# Six-axis robot arm, 80 kg, 2200 mm

**Who needs it and why**
- Integrators who build machine-loading and palletising cells for machine shops and foundries.
- Parts of 40 to 80 kg are still moved there by hoist. The integrators buy on datasheet and price, and repair on site without special instruments.

**What it must do**
- Payload 80 kg, its centre of gravity up to 200 mm in front of the tool face and 100 mm off its axis.
- Reach 2200 mm from the first axis to the wrist centre.
- Turn at least 150° to either side about its foot.
- Top speed at least 90°/s on the three main axes and 160°/s on the wrist axes.
- Repeatability ±0.2 mm.

**Limits**
- At most 700 kg without the cabinet, for ordinary workshop floors and cranes.
- The fixed base, with its connectors but without cables, stands on 800 x 600 mm.
- Coolant splash and metal dust: IP54.

**Safety**
- ISO 10218-1. If the control fails at full load, speed and stretch, the arm itself must end the travel of the three main axes.

**What it connects to**
- Tools: ISO 9409-1-125-6-M10.
- Our cabinet: 400 V servo drives, with cables ending in heavy-duty connectors of sizes 24B (power) and 16B (signals).
- Eight tool signals and a 6 mm air line, brought out near the elbow.

**Service**
- Every axis can be set to zero by eye.
- Back-up batteries are changed without losing position.
- The wrist cables, which wear first, can be changed alone.

**Volume and cost**
- 400 a year.
- Works cost of the arm, without cabinet: at most €13,000.

# The design

## What 80 kg at full stretch asks

The load's centre lies 370 mm past the wrist centre: 170 to the tool face and 200 in front of it. Stretched out, that is 2.25 m from the shoulder axis, so the load alone asks 80 x 9.81 x 2.25 = 1770 N m. The links add about 2300 N m, an estimate until they are weighed.

Steady torque is motor x ratio x 0.8:

| Axis | Steady need, N m | Drive gives | Peak |
|---|---|---|---|
| J1, foot | none from gravity | 28.6 x 138.4 x 0.8 = 3170 | 6000 |
| J2, shoulder | 4100 | 35 x 171 x 0.8 = 4790 | 7800 |
| J3, elbow | 1060 load + 500 links | 19 x 145 x 0.8 = 2200 | 3900 |
| J4, forearm roll | 313 | 4.8 x 89.5 x 0.8 = 344 | 1000 |
| J5, wrist bend | 313 | 4.8 x 93 x 0.8 = 357 | 1000 |
| J6, tool | 78 | 3.2 x 81 x 0.8 = 207 | 600 |

J1 has only inertia to move, about 960 kg m² by estimate. Its peak gives 6000 / 960 = 6.3 rad/s², or 120°/s in a third of a second at best.

## Where the drives sit

| Choice | Taken | Alternative | Why it loses |
|---|---|---|---|
| Elbow drive | on the elbow | at the shoulder, with a rod | takes 45 kg off at 0.9 m, only 400 of J2's 4100 N m, for a crank, a rod and their pivots |
| J1 motor | beside a hollow reducer | on the axis | blocks the middle, so all cables would wind outside through 340° |
| J5 motor | crosswise in the forearm, with a belt | on the J5 axis | its body stands 102 + 45 + 20 = 167 mm out of the fork's side; the belt cover stands 47 |
| J6 motor | on the wrist | behind the elbow, with shafts | saves 3.6 kg at the wrist, but needs shafts and angle gears through J4 and J5 |

There is no balancer: J2's drive holds the arm without one, which saves mass and cost. Reach is 320 + 900 + √(210² + 958²) = 2201 mm.

All six reducers are bought two-stage cycloidal units with their own main bearings, which carry the links. J1 and J4 are hollow and get a spur stage each, 24:96 and 32:88 teeth. These teeth are hardened but not ground, to save cost, and are cut thin to allow for distortion. At J1 the play is 0.24 mm on a radius of 120, behind a further 34.6 to 1: 0.13 mm at full reach.

## Iron up to the elbow, aluminium beyond

The base is cast iron; turntable, lower arm and elbow housing are ductile iron. From the forearm on, every kilogram loads J2 at more than a metre, so forearm and wrist body are aluminium.

The lower arm hangs on one side of the shoulder and elbow, so one reducer carries each joint. With the tool turned to the side, the load lies up to 0.6 m from the arm's middle and twists the arm by 785 x 0.6 = 470 N m. It is a closed box with 8 mm walls. Over each hub it is open, for the screws and the cables, and the walls swell to 20 and 16 mm there.

The foot is 536 mm square, with eight M20 anchors. J2's peak and the overhanging weight tip it with about 9000 N m, or 5 kN on the worst anchor.

## Ending the travel when the control fails

At J2 and J3, polyurethane blocks on the lower arm meet cast lugs and a steel stop, two to three degrees past the range. J5 has two tyred pins.

J1 must absorb about 2.1 kJ, plus 6000 x 0.21 = 1.3 kJ if the drive still pushes while the lever gives way over 12°. A 42 mm dog under the turntable meets a lever on the base, whose two wings bend and so limit the force to about 50 kN. The dog then sees 50,000 x 49 / 7060 = 350 MPa, which quenched and tempered 42CrMo4 bears. Over those 12°, or 55 mm, the wings take at most 50 x 55 = 2750 J of the 3.4 kJ, and the lever then lands hard on its cheek: wings, swing and dog must be resized. The lever is renewed after a crash.

## Getting cables past six axes

- **J1:** the harness lies in one free turn of 860 mm in the base and rises through a 70 mm bore.
- **J2 and J3:** a 39 mm conduit slides through two hoops, crosses the shoulder, runs inside the lower arm and passes over the elbow.
- **J4:** the wrist cables twist over 500 mm along the forearm's axis.
- **J5:** a separate harness winds in a loop under the far cover. It plugs in inside the forearm, so it can be changed alone.

Tool signals and air end at a bracket on the elbow.

## Making 400 a year

At this volume sand patterns pay where dies would not. Cast faces get 1.5° of draft (3° on the lower arm's sides) and 3 mm of stock where they are milled.

| Pieces | Material | Process |
|---|---|---|
| Base | cast iron | sand cast, milled |
| Turntable, lower arm, elbow housing | ductile iron | sand cast on cores, milled |
| Forearm, wrist body, two oval covers, motor hood | aluminium A356 | sand cast, milled |
| J4 ring, J5 bearing cap, J6 adapter and seal cap | aluminium 6061-T6 | turned, drilled |
| Pinions, centre gears | 16MnCr5 | turned, hobbed, carburised |
| Guard tubes, trunnion | C45 | turned from hollow bar |
| Stop dog, J5 shaft, tool flange | 42CrMo4 | turned |
| Elbow stop; stop lever | C45; S355 | plasma cut, machined |
| Four cable brackets | S355, 6 mm | laser cut, bent |
| Lids, plates, pointers, loop arm, cable guide | S235 | laser cut; guide bent |
| Encoder board | FR4 | etched, placed |

Motors, reducers, bearings, seals, belt, buffers, clamps and connectors are bought. J4 and J5 use the same size of motor, and one oval cover fits both sides of the forearm.

## Assembly and service

The J1 reducer goes on the base, then the turntable, the guard tube and the J1 motor. The J2 drive and the lower arm follow. The elbow is built on a bench with its J3 and J4 drives and bolted on, then the forearm. The wrist body goes into the fork, and the J6 drive into the wrist. Harnesses and gasketed covers come last.

The two back-up cells sit behind their own lid and are changed one at a time. Pointers, a notch, a hole or an engraved line mark each zero.

## Check against the brief

- **Payload 80 kg:** motor torque met on every axis; J4 has the least margin, 313 of 344 N m. Holding 4100 N m exceeds the J2 reducer's life rating of 3136 N m, which applies to a cycle's mean, so the arm must not work stretched out all day. To the buyer: how long do your cycles hold the full load there? A mean above the rating would take a bigger J2 reducer.
- **Reach 2200 mm:** met, 2201.
- **±150° at the foot:** met, ±170°.
- **Speed:** met as top speeds, 100 to 120°/s on the main axes and 180 to 250°/s on the wrist. Missed when lifting the full load at full stretch: J2 falls to 5500 x 0.8 / 4100 = 1.07 rad/s, or 61°/s, and J3 to about 88°/s. To the buyer: is that enough there? 90°/s would take a J2 motor of 4100 x 1.57 / 0.8 = 8.0 kW and a J3 motor of 1560 x 1.57 / 0.8 = 3.1 kW, heavier and dearer.
- **Repeatability ±0.2 mm:** to be tested; J1's spur play takes a good part of it.
- **700 kg:** met by estimate. The budget is 550 kg; adding up the pieces gives about 630. To be weighed.
- **Base on 800 x 600 mm:** met, about 701 x 536.
- **IP54:** missed at the elbow, where the tool socket has no sealing class; the rest to be tested. A sealed M12 socket with a cap must replace it, but not in the same place: its tail and an angled plug take 18 + 21 = 39 mm behind the bracket, and the J4 motor leaves 26. A new place and the cable's way to it have to be worked out.
- **ISO 10218-1 and end of travel:** to be tested. J1 may overrun by up to 13°, and its lever falls 0.6 kJ short against a pushing drive. J4 and J6 have only software limits. J2 and J3 have no sum yet: the load alone brings 0.5 x 80 x (2.25 x 1.75)² = 620 J to J2's block. Before any test, blocks, lugs and steel stop must be sized for the whole moving arm, its weight and a drive still pushing at its peak, and the J4 bearing checked for the stops of J1, J2 and J3; bigger blocks may cost some range.
- **Tool face:** met. Screw holes, recess and disc follow ISO 9409-1-125-6-M10. The disc is 160 mm across; one of 150 mm would save 0.5 kg, but be 10 mm too small for tools that seat on the standard's rim.
- **400 V, 24B and 16B, signals and air:** met. Six motors with brakes fill the 24B's 36 contacts, with 34 A at most on those for 40 A; the encoders take 15 of the 16B's 40. Eight tool wires, from their own M12 socket, and a 6 mm hose run to the elbow.
- **Zero by eye, batteries:** met; zero marks on every axis, two cells behind their own lid.
- **Wrist cables changed alone:** met in part. The harness over J5 can be; the cables that twist at J4 belong to the main harness. J5's and J6's leads must also part from it at the elbow, ahead of J4, in sealed plugs; the room for these has to be worked out.
- **€13,000:** not costed; prices for reducers, motors and castings at 400 a year must be added up before release. Sand castings, unground gear teeth, shared motors and covers, and the missing balancer serve it.

Known weak spots:
- The J4 reducer's bearing limits J3 to about 6 rad/s² with 80 kg at the tool face, and to less with the load further out. The limit for the brief's 200 mm has to be worked out and set in the cabinet, or the reducer enlarged.
- The rims of the lower arm's openings see an estimated ±87 MPa at every J1 reversal, to be tested.

Open points, none of them in the model below yet:
- Holding up its release: J1, J2 and J3 stops, J4 bearing in a crash and with the load 200 mm out, tool socket, plugs at the elbow, works cost.
- Waiting for the buyer: speed with the full load at full stretch, and time spent there.

design.py (build123d, millimetres) builds the pieces and their assembly, and ends with product, the parts list, where each made piece names the folder of its shop programs. Part 1 of 5:

FILE: design.py
"""Six-axis handling robot: 80 kg payload, 2200 mm reach."""
import math
from bisect import bisect
from collections import defaultdict, namedtuple
from contextlib import contextmanager
from functools import cache
from itertools import accumulate

from build123d import *


# ---- Axes. Links are drawn with X along the link and Z along its pivot, toward the conduit side.
SHOULDER_X, SHOULDER_Z = 320, 575
ARM_LENGTH = 900
ELBOW_OFFSET = 210
FOREARM_LENGTH = 958
FLANGE_X = 170
ARM_LEAN, WRIST_DIP = 20, 85
HUB_FACE = 135  # both hub faces of the lower arm from the middle plane
RANGES = {"J1": (-170, 170), "J2": (-150 - ARM_LEAN, 70 - ARM_LEAN), "J3": (-65, 145), "J4": (-180, 180),
          "J5": (WRIST_DIP - 115, WRIST_DIP + 115), "J6": (-360, 360)}

# ---- Shop sizes
STOCK = 3  # on cast faces that are machined
DRAFT = 1.5
SLOPE = math.tan(math.radians(DRAFT))
LEAD_IN = 0.8
PILOT_PLAY, SPIGOT_PLAY = 0.04, 0.12  # come off the pilots, and off the large aluminium spigots
SEAT_OVER, SEAT_PLAY = 0.02, 0.02  # a bearing ring that turns under its load sits so much tight (m5, N7); one that floats has this play (g6, G7)
JOURNAL_OVER = 0.011  # m5 on the small shafts
DOWELS = {6: 16, 10: 24}  # ISO 8734: diameter, length; half of it stands in each piece
DIAMONDS = {6: (5.94, 1.2, 4.8), 10: (9.9, 2, 8)}  # the free half of a diamond pin, which stands beside a close pilot: diameter, land, width
WASHERS = {6: (11, 6.4, 1.6), 8: (15, 8.4, 1.6), 10: (18, 10.5, 1.6)}  # ISO 7092, hardened, under heads that bear on aluminium or over a slot
Clip = namedtuple("Clip", "d groove thick slot wide")
BORE_CLIP, JOURNAL_CLIP, SUN_CLIP = Clip(42, 44.5, 1.75, 1.85, 4.1), Clip(20, 19, 1.2, 1.3, 2.6), Clip(15, 14.3, 1, 1.1, 2.2)  # DIN 472, DIN 471
PITCH = {3: 0.5, 4: 0.7, 5: 0.8, 6: 1, 8: 1.25, 10: 1.5, 12: 1.75, 16: 2}
CLEAR = {3: 3.4, 4: 4.5, 5: 5.5, 6: 6.6, 8: 9, 10: 11, 12: 13.5, 16: 17.5, 20: 22}
SPOT = {4: 9, 5: 10, 6: 11, 8: 15, 10: 18, 12: 20, 16: 28, 20: 42}
CAP_HEAD = {3: (5.5, 2.5), 4: (7, 3), 5: (8.5, 4), 6: (10, 5), 8: (13, 6), 10: (16, 8), 12: (18, 10), 16: (24, 14)}  # ISO 4762: head, key
BUTTON_HEAD = {4: (7.6, 2.2, 2.5), 5: (9.5, 2.75, 3)}  # ISO 7380: head, height, key
PLUG_D, PLUG_PITCH, PLUG_LENGTH, PLUG_COLLAR = 10, 1, 8, 14  # grease plug DIN 908 M10x1

# ---- Servo motors with brake and absolute encoder
# They are wound for 400 V, with a back EMF of 315 V at most at their top speed.
# They give their rated torque up to 3000 rpm (the 180 frames up to 1500), and their rated power from there on.
Key = namedtuple("Key", "width height length in_shaft in_hub")  # DIN 6885 A
KEY_10, KEY_6, KEY_5 = Key(10, 8, 50, 5, 3.3), Key(6, 6, 20, 3.5, 2.8), Key(5, 5, 20, 3, 2.3)
Motor = namedtuple("Motor", "name kw torque amps rpm frame flange pilot pcd screw shaft reach collar stator brake cap_d cap key end_screw grams")
J1_MOTOR = Motor("J1 motor", 4.5, 28.6, 16.5, 3000, 180, 18, 114.3, 200, 12, 35, 79, 6, 160, 80, 88, 29, KEY_10, 8, 25000)
J2_MOTOR = J1_MOTOR._replace(name="J2 motor", kw=5.5, torque=35, amps=21, stator=200, grams=31000)
J3_MOTOR = J1_MOTOR._replace(name="J3 motor", kw=3, torque=19, amps=12, stator=120, grams=19000)
MID_MOTOR = Motor("Wrist motor", 1.5, 4.8, 4.7, 3000, 100, 10, 95, 115, 8, 19, 55, 5, 102, 45, 68, 20, KEY_6, 5, 5400)
J4_MOTOR = MID_MOTOR._replace(name="J4 motor")  # it stands in the open, and so has sealed sockets
J6_MOTOR = Motor("J6 motor", 1, 3.2, 3.2, 5000, 80, 8, 70, 90, 6, 19, 35, 5, 100, 40, 64, 20, KEY_6, 5, 3600)
MOTOR_PILOT = 3
Plug = namedtuple("Plug", "thread grip d height outlet")
POWER_PLUG, ENCODER_PLUG = Plug(38.1, 10, 43, 32, 36), Plug(12, 6, 19, 13, 20)  # MIL-C-5015 size 24, and M12
POWER_GLANDS = {"Power plug": (10.5, 16), "J2 power plug": (15, 19)}  # the cable diameters that they grip and seal
INNER_SOCKET, END_SOCKET_AT = (15, 12.4, 18), (6, 12)
J4_PLUG = Plug(17, 7, 23, 20, 26)  # M17
SEALED_MOTORS = {J1_MOTOR: (POWER_PLUG, 32), J2_MOTOR: (POWER_PLUG, 32), J3_MOTOR: (POWER_PLUG, 32), J4_MOTOR: (J4_PLUG, 20)}  # power plug, height of its socket

# ---- Two-stage cycloidal reducers; back and out are measured from the back of the flange
Reducer = namedtuple("Reducer", "name size ratio od flange pilot back out carrier pcd screws screw phase sun seal_ring grams")
J1_REDUCER = Reducer("J1 reducer", "320C hollow", 35.61, 448, 26, 370, 72, 57, 320, 424, 16, 12, 11.25, 134, 389, 76000)
J2_REDUCER = Reducer("J2 reducer", "320E", 171, 325, 30, 284, 62, 55, 256, 304, 16, 12, 14, 52, 120, 44000)
J3_REDUCER = Reducer("J3 reducer", "160E", 145, 280, 22, 240, 56, 45, 208, 260, 12, 12, 0, 52, 112, 26400)
J4_REDUCER = Reducer("J4 reducer", "50C hollow", 32.54, 222, 18, 186, 38, 40, 160, 204, 12, 8, 15, 80, 100, 12500)
J5_REDUCER = Reducer("J5 reducer", "42N", 93, 159, 14, 132, 16, 42, 110, 147, 24, 6, 0, 29, 100, 6300)
J6_REDUCER = Reducer("J6 reducer", "25N", 81, 144, 12, 110, 28, 30, 92, 130, 16, 6, 0, 29, 42, 4200)
WRIST_REDUCERS, CASE_DOWEL = (J5_REDUCER, J6_REDUCER), 6  # screwed to aluminium: friction holds twice their peak torque, and a pin backs it
NOSE_GAP = 7  # the carrier stands this far out of its case
HUB_PILOT = 4
CORD, GROOVE_W, GROOVE_D = 2, 2.8, 1.6  # O-rings, squeezed 20%
# Screw clusters on the carriers: thread, circle, angles from the middle of each of three clusters
J2_CLUSTER = [(10, 230, (-32.5, -19.5, -6.5, 6.5, 19.5, 32.5)), (16, 172, (-10.5, 10.5))]
J3_CLUSTER = [(8, 180, (-30, -20, 0, 20, 30)), (16, 144, (-11.5, 11.5))]
J4_CLUSTER = [(10, 120, (-40, 0, 40))]
J5_CLUSTER = [(12, 80, (-14.5, 14.5))]
J6_CLUSTER = [(8, 61, (-40, 0, 40))]
J1_BOLT_PCD, J1_BOLT_PAIRS, J1_BOLT_SPREAD = 350, (28, 138, 180, 258, 300), 5.3
J1_RIM_D = 400
J5_BOLT_SEAT, DRAIN_RING, BOLT_RING = 13.5, 14, 22
# A diamond pin clocks each link on its carrier, and is pressed in against the carrier's back: diameter, radius, angle
CARRIER_DOWELS = {J1_REDUCER: (10, 145, 0), J2_REDUCER: (10, 100, 60), J3_REDUCER: (10, 82, 60), J4_REDUCER: (6, 71, 60), J6_REDUCER: (6, 39, 60)}
J4_GREASE_WAY, J5_GREASE_WAY = (8, 66, 20), (6, 43, 88)  # through the carrier, so that new grease crosses the gearing: diameter, radius, angle
CASE_JACKS = {J2_REDUCER: (25.25, -19.75, 205.25, 160.25), J3_REDUCER: (105, 135, 285, 315)}  # jacking threads in the flanges

# ---- Spur stages and cable guard tubes of the hollow axes
Spur = namedtuple("Spur", "module pinion wheel width hub pcd screw bearing foot backlash")
Bearing = namedtuple("Bearing", "name bore od width")
BEARING_100, BEARING_80, BEARING_50 = Bearing("6820", 100, 125, 13), Bearing("6816", 80, 100, 10), Bearing("6910", 50, 72, 12)
BEARING_40, BEARING_20, BEARING_12 = Bearing("6808", 40, 52, 7), Bearing("6004", 20, 42, 12), Bearing("6001", 12, 28, 8)
WRIST_BEARING = BEARING_80._replace(name="6816-2RS")  # sealed on both sides and greased for life
# A centre gear is shut in between a bearing on the guard tube and a foot bearing in the reducer's carrier.
# The teeth are not ground after the quench, so each wheel is cut thin by 0.05 module
J1_SPUR = Spur(2.5, 24, 96, 25, 12, 120, 8, BEARING_80, BEARING_100, 0.12)
J4_SPUR = Spur(1.5, 32, 88, 16, 8, 69, 5, BEARING_40, BEARING_50, 0.08)
END_FLOAT = 0.3
SLEEVE_WALL = 3  # a wheel's spigot is this much over its bearing seat, a side
Tube = namedtuple("Tube", "od bore neck neck_length length flange_d flange pcd angles screw jacks")
J1_TUBE = Tube(80, 70, 86, 34 - END_FLOAT, 255, 116, 6, 102, (20, 160, 200, 340), 6, (90, 270))
J4_TUBE = Tube(40, 33, 44, 38 - END_FLOAT, 202, 70, 5, 58, (110, 180, 250), 5, (82, 278))
Grommet = namedtuple("Grommet", "bore collar deep nose high hole offset")  # they close the tubes' outer mouths round the cables
J1_GROMMET, J4_GROMMET = Grommet(J1_TUBE.bore, 78, 14, 76, 4, 37, 13), Grommet(J4_TUBE.bore, 42, 10, 22, 24, 14.5, 0)
GROMMET_OVER = 3.6  # the bore squeezes the rubber shut round the cables
LOOP_ARM_R, LOOP_ARM_W, LOOP_ARM_T, LOOP_COLLAR, LOOP_EARS, LOOP_SLIT, LOOP_PLAY = 90, 50, 10, 100, (30, 60), 3, 0.25
NECK_PLAY, TUBE_TAPER = 0.04, (1.2, 4)
J1_SLEEVE_END, J4_SLEEVE_END = 60, -65  # where the wheels sit on the reducers' inputs
END_WASHERS = {8: (44, 4), 5: (26, 2)}
Seal = namedtuple("Seal", "bore od width")  # DIN 3760
J1_SEAL, J4_SEAL, J5_SEAL, J6_SEAL = Seal(80, 100, 10), Seal(40, 62, 7), Seal(20, 47, 7), Seal(90, 110, 12)

# ---- Base
BASE_TOP, BASE_R, BASE_WALL, BASE_RING = 242, 224, 10, 34
FOOT_HALF, FOOT_CORNER, FOOT_LOW, FOOT_TOP = 268, 24, 6, 32
PAD_AT, PAD_SIZE, DATUM_W = 199, 118, 120
ANCHOR_FAR, ANCHOR_NEAR, ANCHOR_DOWEL = 235, 175, 12  # eight M20 anchors and two dowels
EYE_AT, EYE_THREAD, EYE_SEAT = 192, 16, 38  # for four DIN 580 eye bolts, by which the robot is hoisted
BASE_RIB_ANGLE, BASE_RIB_R, BASE_RIB_TOP, BASE_RIB_W = 20, 288, 190, 14
DECK_LOW, DECK_TOP = 150, 164  # floor of the J1 grease chamber
TUNNEL_X, TUNNEL_HALF, TUNNEL_TOP, TUNNEL_WALL = -392, 150, 152, 14
POST_X0, POST_X1, POST_HALF, POST_TOP, CHEEK_X, CHEEK_TOP = -368, -285, 139, 234, -322, 255
LEVER_X, LEVER_TIP, LEVER_EYE, LEVER_W, LEVER_H, LEVER_EYE_H = -346, -240, 44, 40, 20, 30
WING_ROOT, WING_NECK, WING_EYE, WING_EYE_H = (26, 20), (95, 14), 28, 18  # the lever's wings: distance from the pivot and width at both ends
WING_SCREW, WING_DRAW, LEVER_SWING = 110, 15, 38  # the wings' eyes slide on their screws until the lever lands on a cheek
TUNNEL_FLANGE, POST_WALL, POST_ROOF, EARTH_STUD = 42, 11, 16, (-378, -123, 33)
POST_BOSSES = [(0, 40, 46), (WING_SCREW + 4, 34, 38), (-WING_SCREW - 4, 34, 38)]  # under the lever's screws: y, width, depth
BOTTOM_D, BOTTOM_Z, BOTTOM_PCD, BOTTOM_SCREWS = 484, 8, 466, 12  # the cover under the cable room
BASE_TIE, TIE_BAR_D, TIE_SPAN = (-244, 22, 44), 14, 36  # the harness is tied to a cast bridge

# ---- Turntable
TABLE_LOW, TABLE_TOP, TABLE_RIM, TABLE_WALL = 293, 373, 397, 14
TABLE_ROWS = [(293, 234, 238), (335, 239, 314), (377, 243, 381), (419, 246, 429), (461, 248, 461), (503, 249, 479), (545, 250, 484)]  # z, radius, front
RIM_LINE = [(0, 546), (40, 512), (100, 462), (170, 418), (232, 399), (280, 397)]  # y, z of the far wall's edge
SHOULDER_R, SHOULDER_FACE = 180, -76
SHOULDER_BACK = [(92, 360), (300, 360), (300, 640), (152, 640), (122, 604), (92, 566)]
WEB_ROOT, WEB_TIP, WEB_W = (135, -62), (-145, -146), 16
WEB_LINE = [(0, 590), (50, 532), (150, 456), (235, 400), (290, 376)]  # along the web, z
RIB_POCKETS = [(44, [(132, 382), (222, 382), (226, 406), (186, 440), (132, 440)]),
               (14, [(116, 500), (144, 502), (132, 542), (116, 542)]),
               (44, [(256, 396), (284, 387), (316, 384), (332, 358), (304, 340), (298, 356), (244, 356)]),
               (30, [(242, 346), (286, 346), (286, 332), (240, 309)]),
               (40, [(338, 386), (378, 394), (348, 367)])]  # depth, outline
SHOULDER_LUGS = [[(114, 368), (114, 486), (120, 493), (160, 493), (174, 466), (160, 452), (131, 452), (131, 368)],
                 [(255, 415), (290, 405), (329, 402), (348, 362), (310, 338), (303, 349), (329, 365), (319, 386), (284, 389), (249, 398)]]
LUG_FACE = -131
NOSE_PAD, NOSE_PAD_Y = (32, 22, 2, 253, 340), -52  # in the lowest pocket
CHAMBER_DEEP, CHAMBER_LAND, CHAMBER_WALL, CHAMBER_POCKET = 68, 44, 34, 18  # behind the J2 and J3 reducers
MOTOR_PAD_R, J2_CHAMBER_R, J3_CHAMBER_R = 122, 161, 134
J2_CHAMBER_RIM = 73  # deeper at its rim, so that the shoulder's wall stays even round the corner
J1_MOTOR_Z, J1_CHAMBER_R, J1_CHAMBER_TOP, J1_CHAMBER_ROOF = 393, 187, 353, 359
J1_MOTOR_Y = J1_SPUR.module * (J1_SPUR.pinion + J1_SPUR.wheel) / 2
SKIRT_GROOVE, SKIRT_RIB_W, BOLT_BOSS = (206, 222), 12, (62, 68)  # under the deck
DOWEL_BOSS_W = 24  # reaches in from the gear chamber's wall to the J1 carrier's pin
DOWEL_BOSS_TIP = CARRIER_DOWELS[J1_REDUCER][1] - DOWEL_BOSS_W / 2
TUBE_BOSS_R, TUBE_BOSS_TAPER = J1_TUBE.flange_d / 2 + 4, 24  # the guard tube's boss runs out under the J1 motor's pad, which feeds it
FAR_POCKET = [(106, 384), (250, 384), (186, 436), (140, 492), (106, 492)]
LIFT_PAD_X, LIFT_PAD_Y, LIFT_PAD_Z, LIFT_PAD_W, LIFT_PITCH = 110, -224, 338, 24, 40
FAR_PAD_Y = 238  # the far pair of pads for the transport brackets
DOG_X, DOG_D, DOG_LENGTH, DOG_SEAT, DOG_BOSS = 261, 42, 71, 36, 72
TABLE_MARK_Y, TABLE_MARK_Z = -233, 300
ZERO_PLATE, ZERO_PLATE_Y, ZERO_PLATE_PITCH = (50, 30, 10), -212, 30
J2_MARK_R, J2_MARK_ANGLE, J2_MARK_POST = 182, 226, (20, 28)

# ---- Lower arm: x, y0, y1, z0, z1, fullness, parting
ARM_PARTING, ARM_WALL, HUB_FLOOR = 26, 8, 28
ARM_SLOPE = 2 * SLOPE  # the draft of its tall, flat sides
LOWER_HUB_R, UPPER_HUB_R = 147, 124
ARM_ROWS = [(x, y0, y1, 2, z1, (n, 5), ARM_PARTING) for x, y0, y1, z1, n in [
    (-LOWER_HUB_R, -147, 149, 76, 7), (60, -135, 160, 92, 7), (130, -113, 167, 118, 6), (220, -83, 171, 138, 3.8), (310, -58, 173, 142, 3.4),
    (400, -42, 173, 142, 3.2), (490, -40, 172, 140, 3.2), (580, -48, 169, 137, 3.4), (670, -68, 165, 132, 3.8), (740, -85, 159, 122, 4.2),
    (800, -102, 151, 96, 6), (850, -115, 141, 78, 7), (ARM_LENGTH + UPPER_HUB_R, -124, 128, 66, 7)]]
ARM_WALLS = [20, 18, 12, *5 * [ARM_WALL], 10, 13, 16]  # at the rows between the hubs: thick where the mouths leave the section open
LOWER_MOUTH = [(-133, 0), (-94, 94), (0, 133), (90, 132), (170, 98), (204, 20), (180, -52), (100, -106), (0, -133), (-94, -94)]
UPPER_MOUTH = [(1012, 0), (979, 79), (900, 112), (820, 114), (752, 88), (725, 25), (752, -42), (820, -92), (900, -112), (979, -79)]
HUB_SPOTS = {8: 25, 10: 28, 16: 50}  # the screw seats run together in each cluster
LOWER_PLUG_X, UPPER_PLUG_X, HUB_PLUG_SPOT = -113, ARM_LENGTH + 90, 32
SPARE_SPOTS = [(ARM_LENGTH + 78, -42)]
ARM_PADS, ARM_PAD_SIZE, ARM_PAD_FACE, ARM_PAD_PITCH = [(235, 51, 100), (668, 52, 85)], (70, 26), 144, 50  # x, y, angle
ARM_CLAMPS, ARM_CLAMP_Z = [(125, 30, 12), (797, 28, 166)], 54  # x, y, the way into the arm
# Polyurethane blocks on cast lugs end J2 and J3 two to three degrees past their ranges
Buffer = namedtuple("Buffer", "name wide high thick pitch lug")
J2_BUFFER, J3_BUFFER = Buffer("J2 buffer", 46, 46, 40, 22, 48), Buffer("J3 buffer", 30, 40, 36, 18, 42)
BUFFER_BACK = 6  # under the screw heads, with its bonded steel plate
# The middle of each buffer's striking face, and the way that it looks
ARM_BUFFERS = [(J2_BUFFER, 155, 138, 108), (J2_BUFFER, 187, -76, -92.5), (J3_BUFFER, ARM_LENGTH - 79.5, 137.5, 30), (J3_BUFFER, ARM_LENGTH - 135, -84, -58)]
ARM_EARTH, MARK_EAR = (172, -34, 34), (28, 26)
ARM_TOOLING = [(152, 8), (149, 32), (141, 57), (770, 7), (774, 32), (783, 57)]  # holes under the anchor plates, by which the casting is bolted down

# ---- Elbow housing
ELBOW_R, BARREL_R, BARREL_X0, BARREL_X1 = 148, 122, 80, 243
ELBOW_WEB = [(60, -125), (112, -96), (150, -8, 200), (176, 42, 80), (200, 66, 55), (241, 72), (241, 152), (0, 151), (-50, 128)]
ELBOW_GUSSET = [(90, 140), (90, 262), (78, 240, 60), (68, 204, 70), (42, 176, 100), (-12, 149), (-12, 140)]
ELBOW_WEB_Z = (-24, 70)
ELBOW_RIB = [(152, 0), (176, 42, 80), (200, 66, 55), (240, 75), (240, 142), (206, 118, 90), (182, 82, 200), (160, 44)]
ELBOW_SUMP = [(108, 150), (84, 126), (98, 107), (126, 70), (144, 24), (162, 54), (190, 80), (190, 100), (158, 104), (158, 150)]
J4_DRAIN = (147, 40, ELBOW_WEB_Z[0] + 2)
GUARD_Z, GUARD_WALL = -36, 12  # rim round the J3 motor
J4_SEAT_X, J4_WALL_X, J4_CHAMBER_R = 207, 104, 103
J4_MOTOR_Y, J4_MOTOR_Z, J4_BULGE_R, J4_BULGE_X = ELBOW_OFFSET + 54, -72, 66, 150
TOP_POSTS, TOP_POST_Y, TOP_POST_W, TOP_POST_PITCH = (137, 209), 366, 24, 60
REAR_BOSSES, REAR_BOSS_X, HIGH_BOSS, BOSS_W, BOSS_PITCH = (50, -19), -158, (-90, 148), 28, 40
SIDE_PAD, SIDE_PAD_SIZE, SIDE_PAD_Z, SIDE_PAD_PITCH = (105, ELBOW_OFFSET), (44, 58), 124, (30, 40)
ELBOW_CLAMP_X, ELBOW_CLAMP_R, ELBOW_CLAMP_ANGLE = 173, 127, 50
ELBOW_MARK_X = 226
STOP_R0, STOP_R1, STOP_ANGLES, STOP_SCREWS, STOP_H = 146, 172, (10, 62), (20, 52), 40
STOP_DOWEL, STOP_DOWEL_ANGLES = 10, (28, 44)
RING_X1, RING_SPIGOT = 275, 170

# ---- Forearm: x, half height, z0, z1, fullness
ROOT_X, ROOT_PCD, ROOT_SCREWS, FORE_WALL = 294, 222, 10, 9
ROOT_DOWEL = 6
NECK_ROWS = [(x, -h, h, z0, z1, n, 0) for x, h, z0, z1, n in [
    (284, 102, -102, 102, 2), (340, 94, -94, 94, 2), (400, 84, -85, 85, 2), (450, 76, -80, 80, 2.1), (490, 73, -79, 81, 2.2),
    (525, 76, -82, 87, 2.3), (565, 83, -88, 97, 2.5), (605, 88, -94, 108, 2.7), (650, 90, -98, 116, 2.8), (712, 91, -100, 120, 2.8)]]
OVAL_X = 712  # middle of the covers' small end
HEAD_ROWS = [(-120, 77, 96), (-55, 90, 97), (15, 94, 97.5), (85, 90, 97), (150, 77, 96)]  # z, small radius, large radius
FAR_SEAT, NEAR_SEAT = HEAD_ROWS[0][0], HEAD_ROWS[-1][0]
HEAD_BLEND = 26  # radius between the near ramp and the head
RAMP_X0, RAMP_X1, RAMP_HALF, RAMP_NEAR, RAMP_FAR = 372, 680, (42, 64), (80, 144), (-80, -114)
FORK_X, FORK_HALF, NEAR_FLOOR, FAR_FLOOR, POCKET_R = 803, 84, 104, -98, (61, 81)
WINDOW_X0, WINDOW_X1, J5_MOTOR_Z = 668, 794, 130
HATCH_X, HATCH_SIZE, HATCH_PITCH, HATCH_WINDOW, HATCH_T = 559, (94, 64), (78, 50), (60, 36), 2
FOREARM_TIE, CHEEK_TIE = (580, 0, -8), (720, 0, -70)  # cast bridges for cable ties
STOP_PIN, STOP_PIN_AT = (32, 18, 12, 15), (-100, 55)  # J5 stops on the far cheek: diameter, height, thread, its length; place from the axis
ROOT_PAD_X, ROOT_PAD_Z, ROOT_PAD_W, ROOT_PAD_PITCH = 345, 98, 25, 50
FORE_BOSSES, FORE_BOSS_D = [(575, 93), (728, 97), (728, -97)], 20
COVER_R, COVER_H, COVER_WALL, COVER_RIM, COVER_INSET = (75, 94), 47, 5, 8, 5
COVER_SCREWS = [(FOREARM_LENGTH + 87.5, 0), *[(x, s * y) for x, y in [(963, 87.5), (823, 77), (687, 64)] for s in (1, -1)]]
COVER_JACKS = [(888, 82), (888, -82)]

# ---- J5 belt stage
BELT_PITCH, BELT_W, BELT_TEETH, PULLEY_TEETH = 5, 15, 120, 32
BELT_SPAN = (BELT_TEETH - PULLEY_TEETH) * BELT_PITCH / 2
J5_MOTOR_X = FOREARM_LENGTH - BELT_SPAN
PULLEY_Z, PULLEY_LENGTH, PULLEY_HUB, PULLEY_FLANGE = 162, 28, 8, 1.5
MOTOR_PLATE_T, MOTOR_PLATE_SLOTS, BELT_TAKE_UP = 8, [(-76, 9), (-76, -9), (66, 42), (66, -42)], 4
LEDGE_BOSS, LEDGE_BOSS_H = (16, 38), 20.5  # under the motor plate's two rear screws
J5_CAP_Z = NEAR_FLOOR + J5_REDUCER.flange
J5_CAP_T, J5_BEARING_Z, J5_SUN_LENGTH, J5_COLLAR, J5_COLLAR_D = 25, 137, 41, 6, 25
MOTOR_PLATE = [(-84, 16), (-84, -16), (-69, -19), (-48, -53), (77, -53), (77, 53), (-48, 53), (-69, 19)]
TRUNNION_FLANGE, TRUNNION_T, TRUNNION_PCD, TRUNNION_PILOT, TRUNNION_BORE, TRUNNION_FLOAT, TRUNNION_PLAY = 122, 7, 106, 86, 70, 1, 0.2

# ---- Wrist
WRIST_R, WRIST_X1, WRIST_BACK, WRIST_BOSS_R = 79, 130, -70, 64
J6_MOTOR_X, J6_SEAT_X, J6_SCREW_SEAT = 56, 100, 9
WRIST_ROOM, CHANNEL_W, CHANNEL_Z = 86, 36, -56  # motor room and cable channel
GUIDE_Y, GUIDE_Z, GUIDE_SHEET, GUIDE_BEND_R, GUIDE_FOOT, GUIDE_HOLES = 5, -53, 3, 5, 26, [(8, -19), (-8, -19)]  # cable guide
GUIDE_LEG = [(14, 8), (14, 14), (30, 26), (30, 50), (2, 96), (-20, 96), (-20, 66), (-14, 54), (-14, 8)]
GUIDE_TIES = [(25, 36, 90), (-11, 82, 180)]  # in the trunnion and under the far cover: place, and the way that the leads run
HOOD_SIZE, HOOD_H, HOOD_WALL, HOOD_LUG, HOOD_SCREWS = (106, 128), 68, 4, 7, (60, 142)
HOOD_PAD = (46, 3, 35)
NECK_R = 59
FLANGE_D, FLANGE_T, TOOL_PCD, TOOL_RECESS, TOOL_DOWEL = 160, 24, 125, (80, 8.5), 10  # ISO 9409-1-125-6-M10
WRIST_MARK_Z, WRIST_MARKS = 78, (110, 124)
WRIST_LUG, WRIST_LUG_X = (34, 100), 108  # meets the J5 stop pins
J5_DRAIN, J6_DRAIN_X, J6_DRAIN_R = (-4, 61, 60), 66, 70

# ---- Conduit, brackets and connector plate
SHEET, BEND_R, CLAMP_PLATE_T = 6, 10, 4
CONDUIT_D, CONDUIT_BORE, HOOP_D, CLAMP_PITCH, CLAMP_W, CLAMP_T = 39, 29, 47, 62, 16, 2
CONDUIT_Z = 430
SIDE_BRACKET_X, SIDE_BRACKET_L, SIDE_CLAMP_PITCH, BRACKET_H = 75, 146, 101, 95
SIDE_BRACKET_Y, SIDE_FOOT = -322, 136  # it stands out past the lower arm, so that the conduit winds round J2 in a wide coil
REAR_BRACKET_X, REAR_BRACKET_Y = -205, -100
UPRIGHT_Y, UPRIGHT_TOP, UPRIGHT_HALF, UPRIGHT_GAP, UPRIGHT_TIE = 46, 600, 56, 29, 62
ELBOW_BRACKET_Y, ELBOW_BRACKET_Z, ELBOW_FOOT_HOLES = 268, 4, [(-9, -26), (9, -26)]
ELBOW_BRACKET_LEG = [(18, BEND_R + SHEET), (18, 104), (-74, 104), (-74, 164), (-90, 164), (-96, 104), (-96, 62), (-46, 62), (-46, 20),
                     (-18, 20), (-18, BEND_R + SHEET)]
TOOL_SOCKET_AT, TOOL_SOCKET, TOOL_SOCKET_PITCH, AIR_OUTLET_AT = (-8, 42), (20, 54, 14), 30, (-82, 80)
PANEL_T, PANEL_Z = 6, (FOOT_LOW + TUNNEL_TOP) / 2
PANEL_SIZE = (2 * TUNNEL_HALF - 2, TUNNEL_TOP - FOOT_LOW - 2)
PANEL_SCREWS = [(u, v) for u in (-135, -45, 45, 135) for v in (-66, 66)]
Bulkhead = namedtuple("Bulkhead", "name at flange pitch window")  # heavy-duty housings of sizes 24B and 16B
POWER_SOCKET = Bulkhead("Power socket", (52, -29), (140, 43), (130, 32), (112, 35))
LINK_SOCKET = Bulkhead("Bulkhead socket", (38, 29), (113, 43), (103, 32), (86, 35))
BULKHEADS, SOCKET_H, SOCKET_BACK = (POWER_SOCKET, LINK_SOCKET), 29, 12
AIR_PORT, TOOL_PORT = (116, 42), (116, 14)
LOCK_WASHER, LUG_T = (11, 6.4, 0.7), 1  # DIN 6798 A, under the earth lug
PORT_D, PORT_PITCH, PORT_INSIDE = 14, 1, 24
BOARD_U, BOARD_SIZE, BOARD_PITCH, BOARD_T, STANDOFF = -76, (100, 104), (90, 94), 1.6, 15
CELL_ROWS, CELL_HOLES = (-10, -29), (46.5, 12)  # two holders for AA cells on the board's back
LID_AT, LID_SIZE, LID_PITCH, LID_WINDOW = (BOARD_U, 19.5), (96, 64), (84, 36), (70, 44)  # the cells are changed through this lid
POINTER_PITCH, POINTER_TIP, POINTER_T, POINTER_GAP, TICK_DEEP = 10, 16, 2, 0.5, 0.8


# ---------------------------------------------------------------- features that many pieces share

UP, DOWN, FRONT, REAR, PLUS_Y, MINUS_Y = (0, 0, 1), (0, 0, -1), (1, 0, 0), (-1, 0, 0), (0, 1, 0), (0, -1, 0)
STANDING = (Align.CENTER, Align.CENTER, Align.MIN)
HANGING = (Align.CENTER, Align.CENTER, Align.MAX)


def polar(r, angle, x=0, y=0):
    return x + r * math.cos(math.radians(angle)), y + r * math.sin(math.radians(angle))


def ring(pcd, count, phase=0, x=0, y=0):
    return [polar(pcd / 2, phase + 360 * k / count, x, y) for k in range(count)]


POINTER_HOLES = ring(POINTER_PITCH, 2, 90)


def cluster(pcd, angles, phase=0, x=0, y=0):
    return [polar(pcd / 2, phase + third + a, x, y) for third in (0, 120, 240) for a in angles]


def grid(pitch, x=0, y=0):
    return [(x + i * pitch[0] / 2, y + j * pitch[1] / 2) for i, j in ((1, 1), (-1, 1), (-1, -1), (1, -1))]


def on_z(z, points):
    return [(x, y, z) for x, y in points]


def on_y(y, points):
    return [(x, y, z) for x, z in points]


def on_x(x, points):
    return [(x, y, z) for y, z in points]


def frame(at, out):
    """The plane through a point that faces out; its x runs along X, or along Y on a face that looks along X."""
    out = Vector(out).normalized()
    along = Vector(0, 1, 0) if abs(out.X) > 0.9 else Vector(1, 0, 0)
    return Plane(origin=at, x_dir=along - out * along.dot(out), z_dir=out)


def turned(profile):
    """A solid about Z from corners (r, z) or (r, z, chamfer)."""
    with BuildPart() as piece:
        with BuildSketch(Plane.XZ):
            with BuildLine():
                Polyline(*chamfered(profile), close=True)
            make_face()
        revolve(axis=Axis.Z)
    return piece.part


def chamfered(profile):
    points = []
    for k, (r, z, *size) in enumerate(profile):
        for other in (profile[k - 1], profile[(k + 1) % len(profile)]) if size else ():
            share = size[0] / math.hypot(other[0] - r, other[1] - z)
            points.append((r + (other[0] - r) * share, z + (other[1] - z) * share))
        if not size:
            points.append((r, z))
    return points


def tube(od, bore, z0, z1):
    return turned([(bore / 2, z0), (od / 2, z0), (od / 2, z1), (bore / 2, z1)])


def drafted(outline, plane, *levels):
    """A cast prism on a plane: outline(inset) at the first level, drawn in by the draft toward the others."""
    with BuildPart() as prism:
        loft([plane.offset(z) * outline(abs(z - levels[0]) * SLOPE).face() for z in sorted(levels)], ruled=True)
    return prism.part


def oblong(w, h, corner, x=0, y=0, angle=0):
    """A rounded rectangle as an outline for drafted(); a corner of half the height makes it a slot or a disc."""
    def outline(inset=0):
        with BuildSketch() as shape:
            with Locations(Location((x, y), angle)):
                if w == h == 2 * corner:
                    Circle(corner - inset)
                elif h == 2 * corner:
                    SlotOverall(w - 2 * inset, h - 2 * inset)
                else:
                    RectangleRounded(w - 2 * inset, h - 2 * inset, max(corner - inset, 1))
        return shape.sketch
    return outline


def disc(d, x=0, y=0):
    return oblong(d, d, d / 2, x, y)


def polygon(points, corner):
    """A polygon with round corners as an outline for drafted(); a point (x, y, radius) is a blend of its own radius."""
    if sum(a[0] * b[1] - a[1] * b[0] for a, b in zip(points, points[1:] + points[:1])) < 0:
        points = points[::-1]

    def outline(inset=0):
        at = [Vector(p[:2]) for p in points]
        inward = [Vector(0, 0, 1).cross(b - a).normalized() for a, b in zip(at, at[1:] + at[:1])]
        at = [p + (inward[k - 1] + inward[k]) * (inset / (1 + inward[k - 1].dot(inward[k]))) for k, p in enumerate(at)]
        with BuildSketch() as shape:
            Polygon(*at, align=None)
            if any(len(p) == 3 for p in points):
                for p, (_, _, *blend) in zip(at, points):
                    fillet(shape.vertices().sort_by_distance(p)[0], max([corner, *blend]))
            elif corner:
                fillet(shape.vertices(), corner)
        return shape.sketch
    return outline


def oval(small, large):
    """The outline of the forearm's head and covers."""
    def outline(inset=0):
        r0, r1 = small - inset, large - inset
        angle = 90 + math.degrees(math.asin((r1 - r0) / (FOREARM_LENGTH - OVAL_X)))
        with BuildSketch() as shape:
            with BuildLine():
                rear = ThreePointArc(polar(r0, angle, OVAL_X), (OVAL_X - r0, 0), polar(r0, -angle, OVAL_X))
                front = ThreePointArc(polar(r1, -angle, FOREARM_LENGTH), (FOREARM_LENGTH + r1, 0), polar(r1, angle, FOREARM_LENGTH))
                Line(rear @ 1, front @ 0)
                Line(front @ 1, rear @ 0)
            make_face()
        return shape.sketch
    return outline


def section(x, y0, y1, z0, z1, n, mid, slope, spans):
    """A link's outline across X: y0 to y1 wide at the parting mid, z0 to z1 deep; n is 2 for an ellipse, 6 for nearly square."""
    y, half, edges = (y0 + y1) / 2, (y1 - y0) / 2, []
    for high, power in zip((z1 - mid, z0 - mid), n):
        lean = min(slope * abs(high), 0.6 * half)
        turns = [k * math.pi / 400 for k in range(401)]
        rise = [abs(math.sin(t)) ** (2 / power) if 0 < k < 400 else 0 for k, t in enumerate(turns)]
        fine = [Vector(x, y + (half - lean * r) * math.copysign(abs(math.cos(t)) ** (2 / power), math.cos(t)), mid + high * r) for t, r in zip(turns, rise)]
        run = [0, *accumulate((b - a).length for a, b in zip(fine, fine[1:]))]
        spots = [(bisect(run, s := run[-1] * k / spans) - 1, s) for k in range(1, spans)]
        points = [fine[0], *(fine[i] + (fine[i + 1] - fine[i]) * ((s - run[i]) / (run[i + 1] - run[i])) for i, s in spots), fine[-1]]
        ways = [Vector(0, -lean, way * high).normalized() * (run[-1] / spans) for way in (1, -1)]
        edges.append(Edge.make_spline(points, ways, parameters=list(range(spans + 1)), scale=False))
    return Wire(edges)


def hub_end(row, depth):
    """Rows that close a link in a half round about Z."""
    x, y0, y1, z0, z1, n, mid = row
    y, rows = (y0 + y1) / 2, []
    for f in (0.12, 0.2, 0.3, 0.4, 0.5, 0.6, 0.7, 0.8, 0.87, 0.93, 0.97, 0.99, 1):
        fz = 1 - (1 - f) ** 4 * 1.3
        rows.append((x + depth * (1 - math.sqrt(1 - f * f)), y + (y0 - y) * f, y + (y1 - y) * f, mid + (z0 - mid) * fz, mid + (z1 - mid) * fz, n, mid))
    return rows


def even(rows, count):
    """Rows at even steps, on curves that pass through the given ones and never overshoot them."""
    flat = [(*r[:5], *(r[5] if isinstance(r[5], tuple) else (r[5], r[5])), r[6]) for r in rows]
    steps = [math.hypot(b[0] - a[0], max(abs(v - u) for u, v in zip(a[1:5], b[1:5]))) for a, b in zip(flat, flat[1:])]
    rates = [[(v - u) / h for u, v in zip(a, b)] for a, b, h in zip(flat, flat[1:], steps)]
    slopes = [rates[0], *([2 * p * q / (p + q) if p * q > 0 else 0 for p, q in zip(a, b)] for a, b in zip(rates, rates[1:])), rates[-1]]
    out = []
    for i in range(count):
        s, k = i * sum(steps) / (count - 1), 0
        while k < len(steps) - 1 and s > steps[k]:
            s, k = s - steps[k], k + 1
        t, h = s / steps[k], steps[k]
        r = [(1 + 2 * t) * (1 - t) ** 2 * a + t * (1 - t) ** 2 * h * p + t * t * (3 - 2 * t) * b + t * t * (t - 1) * h * q
             for a, b, p, q in zip(flat[k], flat[k + 1], slopes[k], slopes[k + 1])]
        out.append((*r[:5], (r[5], r[6]), r[7]))
    return out


def sculpted(rows, count, wall=0, slope=SLOPE, spans=12):
    """A smooth solid along X through rows; with a wall, the room inside it."""
    rows = even([(x, y0 + wall, y1 - wall, z0 + wall, z1 - wall, n, mid) for x, y0, y1, z0, z1, n, mid in rows], count)
    near = [(rows[max(k - 1, 0)], rows[min(k + 1, count - 1)]) for k in range(count)]
    steep = [min(math.hypot(1, max(abs(b[1] - a[1]), abs(b[2] - a[2])) / (b[0] - a[0])), 4) for a, b in near]
    return Solid.make_loft([section(*r, slope * s, spans) for r, s in zip(rows, steep)])


# A machined feature: its places lie on the finished face, and out points from there toward the tool.
Cut = namedtuple("Cut", "kind out at size depth inner")


def face(out, at, d, inner=0, high=STOCK + 1):
    """A round face; inside inner there is no metal."""
    return Cut("face", out, at, d, high, inner)


def flat(out, at, size, high=STOCK + 1):
    return Cut("flat", out, at, size, high, 0)


def spot(out, at, d, high=STOCK + 1):
    return Cut("spot", out, at, d, high, 0)


def bore(out, at, d, depth, inner=None):
    """An H7 seat with a lead-in, opened from the cast size inner."""
    return Cut("bore", out, at, d, depth, d - 2 * STOCK - 2 * depth * SLOPE if inner is None else inner)


def drill(out, at, d, depth):
    return Cut("drill", out, at, d, depth, 0)


def ream(out, at, d, depth):
    return Cut("ream", out, at, d, depth, 0)


def tap(out, at, d, depth, pitch=None):
    return Cut("tap", out, at, d, depth, pitch or PITCH[d])


def tick(out, at, length):
    """An engraved zero line; it runs along the y of its face."""
    return Cut("tick", out, at, length, TICK_DEEP, 0)


def grease_port(name, out, at, length, threaded=PLUG_LENGTH + 6):
    return {f"{name} seat": spot(out, [at], PLUG_COLLAR + 8, 12), f"{name} way": drill(out, [at], PLUG_D - PLUG_PITCH, length),
            name: tap(out, [at], PLUG_D, threaded, PLUG_PITCH)}


def drill_depth(cut):
    """How deep the drill's full diameter goes."""
    return cut.depth + {"tap": 2 * cut.inner, "ream": 1}.get(cut.kind, 0)


@cache
def cutter(kind, size, depth, inner):
    """The metal that one machined feature takes away, standing on its face."""
    cut = Cut(kind, UP, [], size, depth, inner)
    if cut.kind == "flat":
        with BuildPart() as slab:
            extrude(oblong(*cut.size, 10)(), amount=cut.depth)
        return slab.part
    r, deep = cut.size / 2, cut.depth
    if cut.kind == "tick":
        with BuildPart() as vee:
            with BuildSketch(Plane.XZ):
                Polygon((0, -deep), (2 * deep, deep), (-2 * deep, deep), align=None)
            extrude(amount=r, both=True)
        return vee.part
    if cut.kind in ("face", "spot", "back"):
        return tube(cut.size, cut.inner, 0, deep)
    if cut.kind == "bore":
        return turned([(0, 1), (r + LEAD_IN + 1, 1), (r, -LEAD_IN), (r, -deep), (0, -deep)])
    core = r - {"tap": cut.inner / 2, "ream": 0.1}.get(cut.kind, 0)
    step = [(r, -deep), (core, -deep)] if core < r else []
    return turned([(0, 1), (r, 1), *step, (core, -drill_depth(cut)), (0, -drill_depth(cut) - 0.6 * core)])


def machine(cuts):
    """Takes the machined features out of the part that is being built."""
    for kinds in (("face", "flat", "back"), ("bore", "spot"), ("drill", "tick"), ("tap", "ream")):
        if tools := [frame(at, cut.out) * cutter(*cut[:1], *cut[3:]) for cut in cuts.values() if cut.kind in kinds for at in cut.at]:
            add(tools, mode=Mode.SUBTRACT, clean=False)


# ---------------------------------------------------------------- base

CORNERS = grid((2, 2))
ANCHORS = [(i * x, j * y) for i, j in CORNERS for x, y in ((ANCHOR_FAR, ANCHOR_NEAR), (ANCHOR_NEAR, ANCHOR_FAR))]
PANEL = Plane(origin=(TUNNEL_X, 0, PANEL_Z), x_dir=MINUS_Y, z_dir=REAR)
POST_MIDDLE, POST_SIZE = (POST_X0 + POST_X1) / 2, (POST_X1 - POST_X0 + 4, 2 * POST_HALF + 4)
WING_SCREWS, BOTTOM_HOLES = ring(2 * WING_SCREW, 2, 90, LEVER_X), ring(BOTTOM_PCD, BOTTOM_SCREWS, 180 / BOTTOM_SCREWS)


def case_screws(reducer, x=0, y=0):
    if reducer in WRIST_REDUCERS:  # four groups, with a free place after each
        return [p for k, p in enumerate(ring(reducer.pcd, reducer.screws + 4, reducer.phase, x, y)) if k % (reducer.screws // 4 + 1)]
    return ring(reducer.pcd, reducer.screws, reducer.phase, x, y)


def case_dowel(reducer, x=0, y=0):
    return [(x - reducer.pcd / 2, y)]


def motor_screws(motor, x=0, y=0):
    return ring(motor.pcd, 4, 45, x, y)


BASE_CUTS = {
    "foot pads": flat(DOWN, on_z(0, grid((2 * PAD_AT, 2 * PAD_AT))), (PAD_SIZE + 6, PAD_SIZE + 6)),
    "anchor holes": drill(DOWN, on_z(0, ANCHORS), CLEAR[20], FOOT_TOP + 1),
    "dowel holes": ream(DOWN, on_z(0, [(ANCHOR_FAR, ANCHOR_FAR), (-ANCHOR_FAR, -ANCHOR_FAR)]), ANCHOR_DOWEL, FOOT_TOP + 1),
    "cover face": face(DOWN, [(0, 0, BOTTOM_Z)], BOTTOM_D + 4, 2 * BASE_R - 48, BOTTOM_Z + STOCK + 1),
    "cover screws": tap(DOWN, on_z(BOTTOM_Z, BOTTOM_HOLES), 5, 10),
    "datum edge": flat(FRONT, [(FOOT_HALF + 1, 0, FOOT_TOP / 2)], (DATUM_W + 30, 2 * FOOT_TOP)),
    "anchor seats": spot(UP, on_z(FOOT_TOP - 2, ANCHORS), SPOT[20]),
    "eye bolt seats": spot(UP, on_z(FOOT_TOP - 2, grid((2 * EYE_AT, 2 * EYE_AT))), EYE_SEAT),
    "eye bolts": tap(DOWN, on_z(0, grid((2 * EYE_AT, 2 * EYE_AT))), EYE_THREAD, FOOT_TOP + 5),
    "reducer face": face(UP, [(0, 0, BASE_TOP)], 2 * BASE_R + 4, J1_REDUCER.pilot - 12, CHEEK_TOP - BASE_TOP + 1),
    "reducer seat": bore(UP, [(0, 0, BASE_TOP)], J1_REDUCER.pilot, BASE_RING + 4),
    "seal face": face(UP, [(0, 0, DECK_TOP)], J1_SEAL.od + 36, J1_SEAL.bore),
    "seal seat": bore(UP, [(0, 0, DECK_TOP)], J1_SEAL.od, J1_SEAL.width + 1, J1_SEAL.bore + 6),
    "reducer screws": tap(UP, on_z(BASE_TOP, case_screws(J1_REDUCER)), J1_REDUCER.screw, 22),
    "lever bed": flat(UP, [(LEVER_X - 2, 0, POST_TOP)], (LEVER_EYE + 6, POST_SIZE[1] + 20)),
    "lever screw": tap(UP, [(LEVER_X, 0, POST_TOP)], 16, 30),
    "wing screws": tap(UP, on_z(POST_TOP, WING_SCREWS), 12, 25),
    "panel face": flat(REAR, [tuple(PANEL.origin)], (PANEL_SIZE[0] + 16, PANEL_SIZE[1] + 12)),
    "panel screws": tap(REAR, [tuple(PANEL.from_local_coords(p)) for p in PANEL_SCREWS], 6, 12),
    "earth seat": spot(REAR, [EARTH_STUD], 18),
    "earth screw": tap(REAR, [EARTH_STUD], 6, 11),
    **grease_port("drain", PLUS_Y, (0, BASE_R - 1, DECK_TOP + 12), 30),
}

@cache
def base_skin():
    with BuildPart() as skin:
        add(drafted(oblong(2 * FOOT_HALF, 2 * FOOT_HALF, FOOT_CORNER), Plane.XY, FOOT_LOW, FOOT_TOP))
        add([drafted(oblong(PAD_SIZE, PAD_SIZE, 16, x, y), Plane.XY, FOOT_LOW, -STOCK) for x, y in grid((2 * PAD_AT, 2 * PAD_AT))])
        add(drafted(oblong(20, DATUM_W, 2, FOOT_HALF + 1 + STOCK - 10), Plane.XY, FOOT_LOW, FOOT_TOP - 3))
        add(drafted(disc(2 * (BASE_R + (BASE_TOP - FOOT_LOW) * SLOPE)), Plane.XY, FOOT_LOW, CHEEK_TOP))  # cast high: slag gathers on top
        with BuildPart(mode=Mode.PRIVATE) as rib:
            loft([Plane.XY.offset(z) * oblong(r - BASE_R + 16, w, 4, (r + BASE_R - 16) / 2)().face()
                  for z, r, w in ((FOOT_TOP - 1, BASE_RIB_R, BASE_RIB_W + 4), (BASE_RIB_TOP, BASE_R - 1, BASE_RIB_W - 4))])
        add([Rot(Z=45 + quarter + side * BASE_RIB_ANGLE) * rib.part for quarter in range(0, 360, 90) for side in (1, -1)])
        with BuildSketch(Plane.YZ.offset(TUNNEL_X - STOCK)) as tunnel:  # connector box
            with Locations((0, PANEL_Z)):
                Trapezoid(2 * TUNNEL_HALF + 8, TUNNEL_TOP - FOOT_LOW, 90 - DRAFT)
            fillet(tunnel.vertices().group_by(Axis.Y)[-1], 8)
        extrude(amount=-TUNNEL_X - BASE_R / 2)
        add(drafted(oblong(*POST_SIZE, 8, POST_MIDDLE), Plane.XY, TUNNEL_TOP - 1, POST_TOP - 2))
        add(drafted(oblong(LEVER_EYE - 2, 2 * POST_HALF - 2, 7, LEVER_X), Plane.XY, POST_TOP - 3, POST_TOP + STOCK))
        add([drafted(stop_cheek(side), Plane.XY, POST_TOP - 3, CHEEK_TOP) for side in (1, -1)])
    return skin.part


def stop_cheek(side):
    """The stop lever lands flat on its slanted face at the end of a crash; its back leaves room for the bent wing."""
    swing, front, end = math.radians(LEVER_SWING), POST_X1 - 1, POST_HALF - 3
    landing = [(x, (x - LEVER_X) * math.tan(swing) + LEVER_W / 2 / math.cos(swing)) for x in (CHEEK_X + 17, front)]
    return polygon([(x, side * y) for x, y in (*landing, (front, end), (CHEEK_X, end), (CHEEK_X, WING_SCREW + 6))], 4)


def tie_bridge():
    """Two posts along Z with a rung between them, round which a cable tie goes."""
    with BuildPart() as bridge:
        with Locations(*ring(TIE_SPAN, 2)):
            Cylinder(TIE_BAR_D / 2, 190)
        Cylinder(TIE_BAR_D / 2 - 1, TIE_SPAN, rotation=(0, 90, 0))
    return bridge.part


@cache
def base_room():
    """Cable room, grease chamber and connector box"""
    inner, seat, seal = BASE_R - BASE_WALL, J1_REDUCER.pilot / 2 - STOCK, J1_SEAL.bore / 2 + 4
    with BuildPart() as room:
        add(turned([(0, FOOT_LOW - 1), (inner + 6, FOOT_LOW - 1), (inner + 2, DECK_LOW, 8), (seal, DECK_LOW), (seal, DECK_TOP + STOCK),
                    (seal + 20, DECK_TOP + STOCK), (seal + 24, DECK_TOP - 4), (inner + 1, DECK_TOP - 4, 6), (inner, BASE_TOP - BASE_RING - 12),
                    (seat, BASE_TOP - BASE_RING), (seat, CHEEK_TOP + 1), (0, CHEEK_TOP + 1)]))
        with BuildSketch(Plane.YZ.offset(TUNNEL_X - STOCK - 1)):
            with Locations((0, PANEL_Z)):
                RectangleRounded(2 * (TUNNEL_HALF - TUNNEL_WALL), TUNNEL_TOP - FOOT_LOW - 2 * TUNNEL_WALL, 10)
        extrude(amount=-TUNNEL_X - BASE_R / 2)
        with BuildSketch(Plane.YZ.offset(TUNNEL_X + TUNNEL_FLANGE)):  # thinner sides and floor behind the flange
            with Locations((0, PANEL_Z - 3)):
                RectangleRounded(2 * (TUNNEL_HALF - TUNNEL_WALL + 5), TUNNEL_TOP - FOOT_LOW - 2 * TUNNEL_WALL + 4, 10)
        extrude(amount=-TUNNEL_X - TUNNEL_FLANGE - BASE_R / 2)
        add(drafted(oblong(*[s - 2 * POST_WALL for s in POST_SIZE], 8, POST_MIDDLE), Plane.XY, TUNNEL_TOP - TUNNEL_WALL - 8, POST_TOP - POST_ROOF))
        add([drafted(oblong(2 * wide, wide + 4, 12, LEVER_X - wide / 2, y), Plane.XY, POST_TOP, POST_TOP - deep) for y, wide, deep in POST_BOSSES], mode=Mode.SUBTRACT)
        add([drafted(disc(18, x, y), Plane.XY, FOOT_LOW, FOOT_TOP - 6) for x, y in BOTTOM_HOLES if x < -BASE_R], mode=Mode.SUBTRACT)
        add(frame(EARTH_STUD, REAR) * tube(32, 0, -24, 1.5), mode=Mode.SUBTRACT)
        add(Pos(BASE_TIE) * tie_bridge(), mode=Mode.SUBTRACT)
    return room.part


def casting(skin, room, cuts):
    with BuildPart() as piece:
        add(skin, clean=False)
        add(room, mode=Mode.SUBTRACT, clean=False)
        machine(cuts)
    return piece.part


def make_base():
    return casting(base_skin(), base_room(), BASE_CUTS)


# ---------------------------------------------------------------- turntable

J1_FACE = BASE_TOP + J1_REDUCER.out
J1_BOLTS = [polar(J1_BOLT_PCD / 2, a + side * J1_BOLT_SPREAD) for a in J1_BOLT_PAIRS for side in (-1, 1)]
J2_SEAT_Y = J2_REDUCER.out - HUB_FACE
J2_MOTOR_Y = J2_SEAT_Y + CHAMBER_DEEP + CHAMBER_WALL
SHOULDER = (SHOULDER_X, SHOULDER_Z)
SIDE_BRACKET = Plane(origin=(SIDE_BRACKET_X, SIDE_BRACKET_Y, TABLE_TOP), x_dir=REAR, z_dir=UP)
REAR_BRACKET = Plane(origin=(REAR_BRACKET_X, REAR_BRACKET_Y, TABLE_TOP), x_dir=PLUS_Y, z_dir=UP)
SIDE_FOOT_HOLES, REAR_FOOT_HOLES = [(52, 12 - SIDE_FOOT), (-22, 12 - SIDE_FOOT)], [(0, -22), (0, -44)]


def tube_screws(guard):
    return [polar(guard.pcd / 2, a) for a in guard.angles]


def placed(plane, points):
    return [tuple(plane.from_local_coords(p)) for p in points]


def dowel_hole(reducer, out, z, turn=0, x=0, spare=1):
    """The hole for a carrier's dowel, in a piece on which the carrier lies turned and shifted so."""
    d, r, angle = CARRIER_DOWELS[reducer]
    return ream(out, on_z(z, [polar(r, angle + turn, x)]), d, DOWELS[d] / 2 + spare)


def lifting_pads(side, out, y):
    return {f"{side} lifting pads": flat(out, on_y(y, ring(2 * LIFT_PAD_X, 2, 0, 0, LIFT_PAD_Z)), (LIFT_PAD_W + 2, LIFT_PITCH + LIFT_PAD_W + 2)),
            f"{side} lifting screws": tap(out, on_y(y, grid((2 * LIFT_PAD_X, LIFT_PITCH), 0, LIFT_PAD_Z)), 10, 14)}


J2_MARK = Plane(origin=on_y(HUB_PILOT + POINTER_T - HUB_FACE, [polar(J2_MARK_R, J2_MARK_ANGLE, *SHOULDER)])[0],
                x_dir=on_y(0, [polar(-1, J2_MARK_ANGLE)])[0], z_dir=MINUS_Y)
TABLE_CUTS = {
    "underside": face(DOWN, [(0, 0, TABLE_LOW)], 2 * TABLE_ROWS[0][1], 2 * DOWEL_BOSS_TIP),
    "dog face": face(DOWN, [(DOG_X, 0, TABLE_LOW)], DOG_BOSS + 14),
    "carrier seat": bore(DOWN, [(0, 0, TABLE_LOW)], J1_RIM_D, J1_FACE - TABLE_LOW, 2 * DOWEL_BOSS_TIP),
    "carrier screws": drill(DOWN, on_z(J1_FACE, J1_BOLTS), CLEAR[16], TABLE_TOP - J1_FACE + 3),
    "dog seat": bore(DOWN, [(DOG_X, 0, TABLE_LOW)], DOG_D, DOG_SEAT, 0),
    "dog screw": tap(DOWN, [(DOG_X, 0, TABLE_LOW + DOG_SEAT)], 16, 27),
    "carrier dowel": dowel_hole(J1_REDUCER, DOWN, J1_FACE),
    "screw seats": spot(UP, on_z(TABLE_TOP, J1_BOLTS), SPOT[16]),
    "motor pad": flat(UP, [(0, J1_MOTOR_Y, J1_MOTOR_Z)], (J1_MOTOR.frame + 4, J1_MOTOR.frame + 4), 6),
    "J1 motor seat": bore(UP, [(0, J1_MOTOR_Y, J1_MOTOR_Z)], J1_MOTOR.pilot, MOTOR_PILOT + 2, 72),
    "J1 motor screws": tap(UP, on_z(J1_MOTOR_Z, motor_screws(J1_MOTOR, 0, J1_MOTOR_Y)), J1_MOTOR.screw, 21),
    "tube face": face(UP, [(0, 0, TABLE_TOP)], J1_TUBE.flange_d + 2, J1_TUBE.bore),
    "tube seat": bore(UP, [(0, 0, TABLE_TOP)], J1_TUBE.neck, TABLE_TOP - J1_CHAMBER_TOP + 1),
    "tube screws": tap(UP, on_z(TABLE_TOP, tube_screws(J1_TUBE)), J1_TUBE.screw, 12),
    "side bracket bed": flat(UP, placed(SIDE_BRACKET, [(0, 28 - SIDE_FOOT)]), (SIDE_BRACKET_L + 10, 66)),
    "rear bracket bed": flat(UP, placed(REAR_BRACKET, [(0, -16)]), (84, 44)),
    "bracket screws": tap(UP, placed(SIDE_BRACKET, SIDE_FOOT_HOLES) + placed(REAR_BRACKET, REAR_FOOT_HOLES), 6, 12),
    "J2 face": face(MINUS_Y, on_y(J2_SEAT_Y, [SHOULDER]), J2_REDUCER.od + 12, J2_REDUCER.pilot - 12),
    "J2 seat": bore(MINUS_Y, on_y(J2_SEAT_Y, [SHOULDER]), J2_REDUCER.pilot, CHAMBER_LAND + 4),
    "J2 screws": tap(MINUS_Y, on_y(J2_SEAT_Y, case_screws(J2_REDUCER, *SHOULDER)), J2_REDUCER.screw, 24),
    **lifting_pads("near", MINUS_Y, LIFT_PAD_Y),
    **lifting_pads("far", PLUS_Y, FAR_PAD_Y),
    "J2 pointer bed": face(MINUS_Y, [tuple(J2_MARK.origin)], 40),
    "J2 pointer screws": tap(MINUS_Y, placed(J2_MARK, POINTER_HOLES), 4, 8),
    "pointer bed": flat(MINUS_Y, [(0, TABLE_MARK_Y, TABLE_MARK_Z - 6)], (30, 32)),
    "pointer screws": tap(MINUS_Y, on_y(TABLE_MARK_Y, ring(POINTER_PITCH, 2, 0, 0, TABLE_MARK_Z)), 4, 8),
    "J2 motor face": face(PLUS_Y, on_y(J2_MOTOR_Y, [SHOULDER]), 2 * MOTOR_PAD_R + 2, 70),
    "J2 motor seat": bore(PLUS_Y, on_y(J2_MOTOR_Y, [SHOULDER]), J2_MOTOR.pilot, MOTOR_PILOT + 2, 72),
    "J2 motor screws": tap(PLUS_Y, on_y(J2_MOTOR_Y, motor_screws(J2_MOTOR, *SHOULDER)), J2_MOTOR.screw, 21),
    **grease_port("J1 filler", UP, (-100, 20, TABLE_TOP), 24, 17),
    **grease_port("J2 filler", PLUS_Y, (SHOULDER_X, J2_MOTOR_Y - 1, SHOULDER_Z + 106), CHAMBER_WALL),
}


@cache
def bowl(wall):
    """The turntable's outer wall, which leans out in front to carry the shoulder; with a wall, the room inside it."""
    with BuildPart() as solid:
        for z, radius, front in TABLE_ROWS:
            r, nose = radius - wall, front - 1.5 * wall
            corner = (math.sqrt(r * r - SHOULDER_FACE ** 2) - wall / 2, SHOULDER_FACE)
            with BuildSketch(Plane.XY.offset(z)):
                with BuildLine():
                    ThreePointArc((0, r), (-r, 0), corner)
                    Polyline(corner, (nose - 3, SHOULDER_FACE), (nose, 0))
                    Bezier((nose, 0), (nose - 3, 0.55 * r), (0.55 * nose, r), (0, r))
                make_face()
        loft()
    return solid.part


@cache
def deck_room():
    """What is open above the deck, between the far wall and the shoulder."""
    deck, far, back = TABLE_TOP + 1.5, 600, SHOULDER_BACK[0][0] + 10
    with BuildPart() as room:
        add(bowl(TABLE_WALL))
        with BuildSketch(Plane.YZ.offset(-far)):  # over the rear rim and the near side
            Polygon((-far, deck), (SHOULDER_FACE, deck), (-20, TABLE_RIM - 3), (40, TABLE_RIM), (far, TABLE_RIM), (far, far), (-far, far), align=None)
        extrude(amount=far + back)
        with BuildSketch(Plane.YZ.offset(back)):  # over the far wall
            with BuildLine():
                edge = Spline(*RIM_LINE)
                Polyline(edge @ 1, (RIM_LINE[-1][0], far), (0, far), edge @ 0)
            make_face()
        extrude(amount=far)
        with Locations((back, SHOULDER_FACE, deck)):
            Box(far, far, far, align=(Align.MIN, Align.MAX, Align.MIN))
            Box(far, -SHOULDER_FACE, far, align=Align.MIN, mode=Mode.SUBTRACT)
        split(bisect_by=Plane.XY.offset(deck))
    return room.part
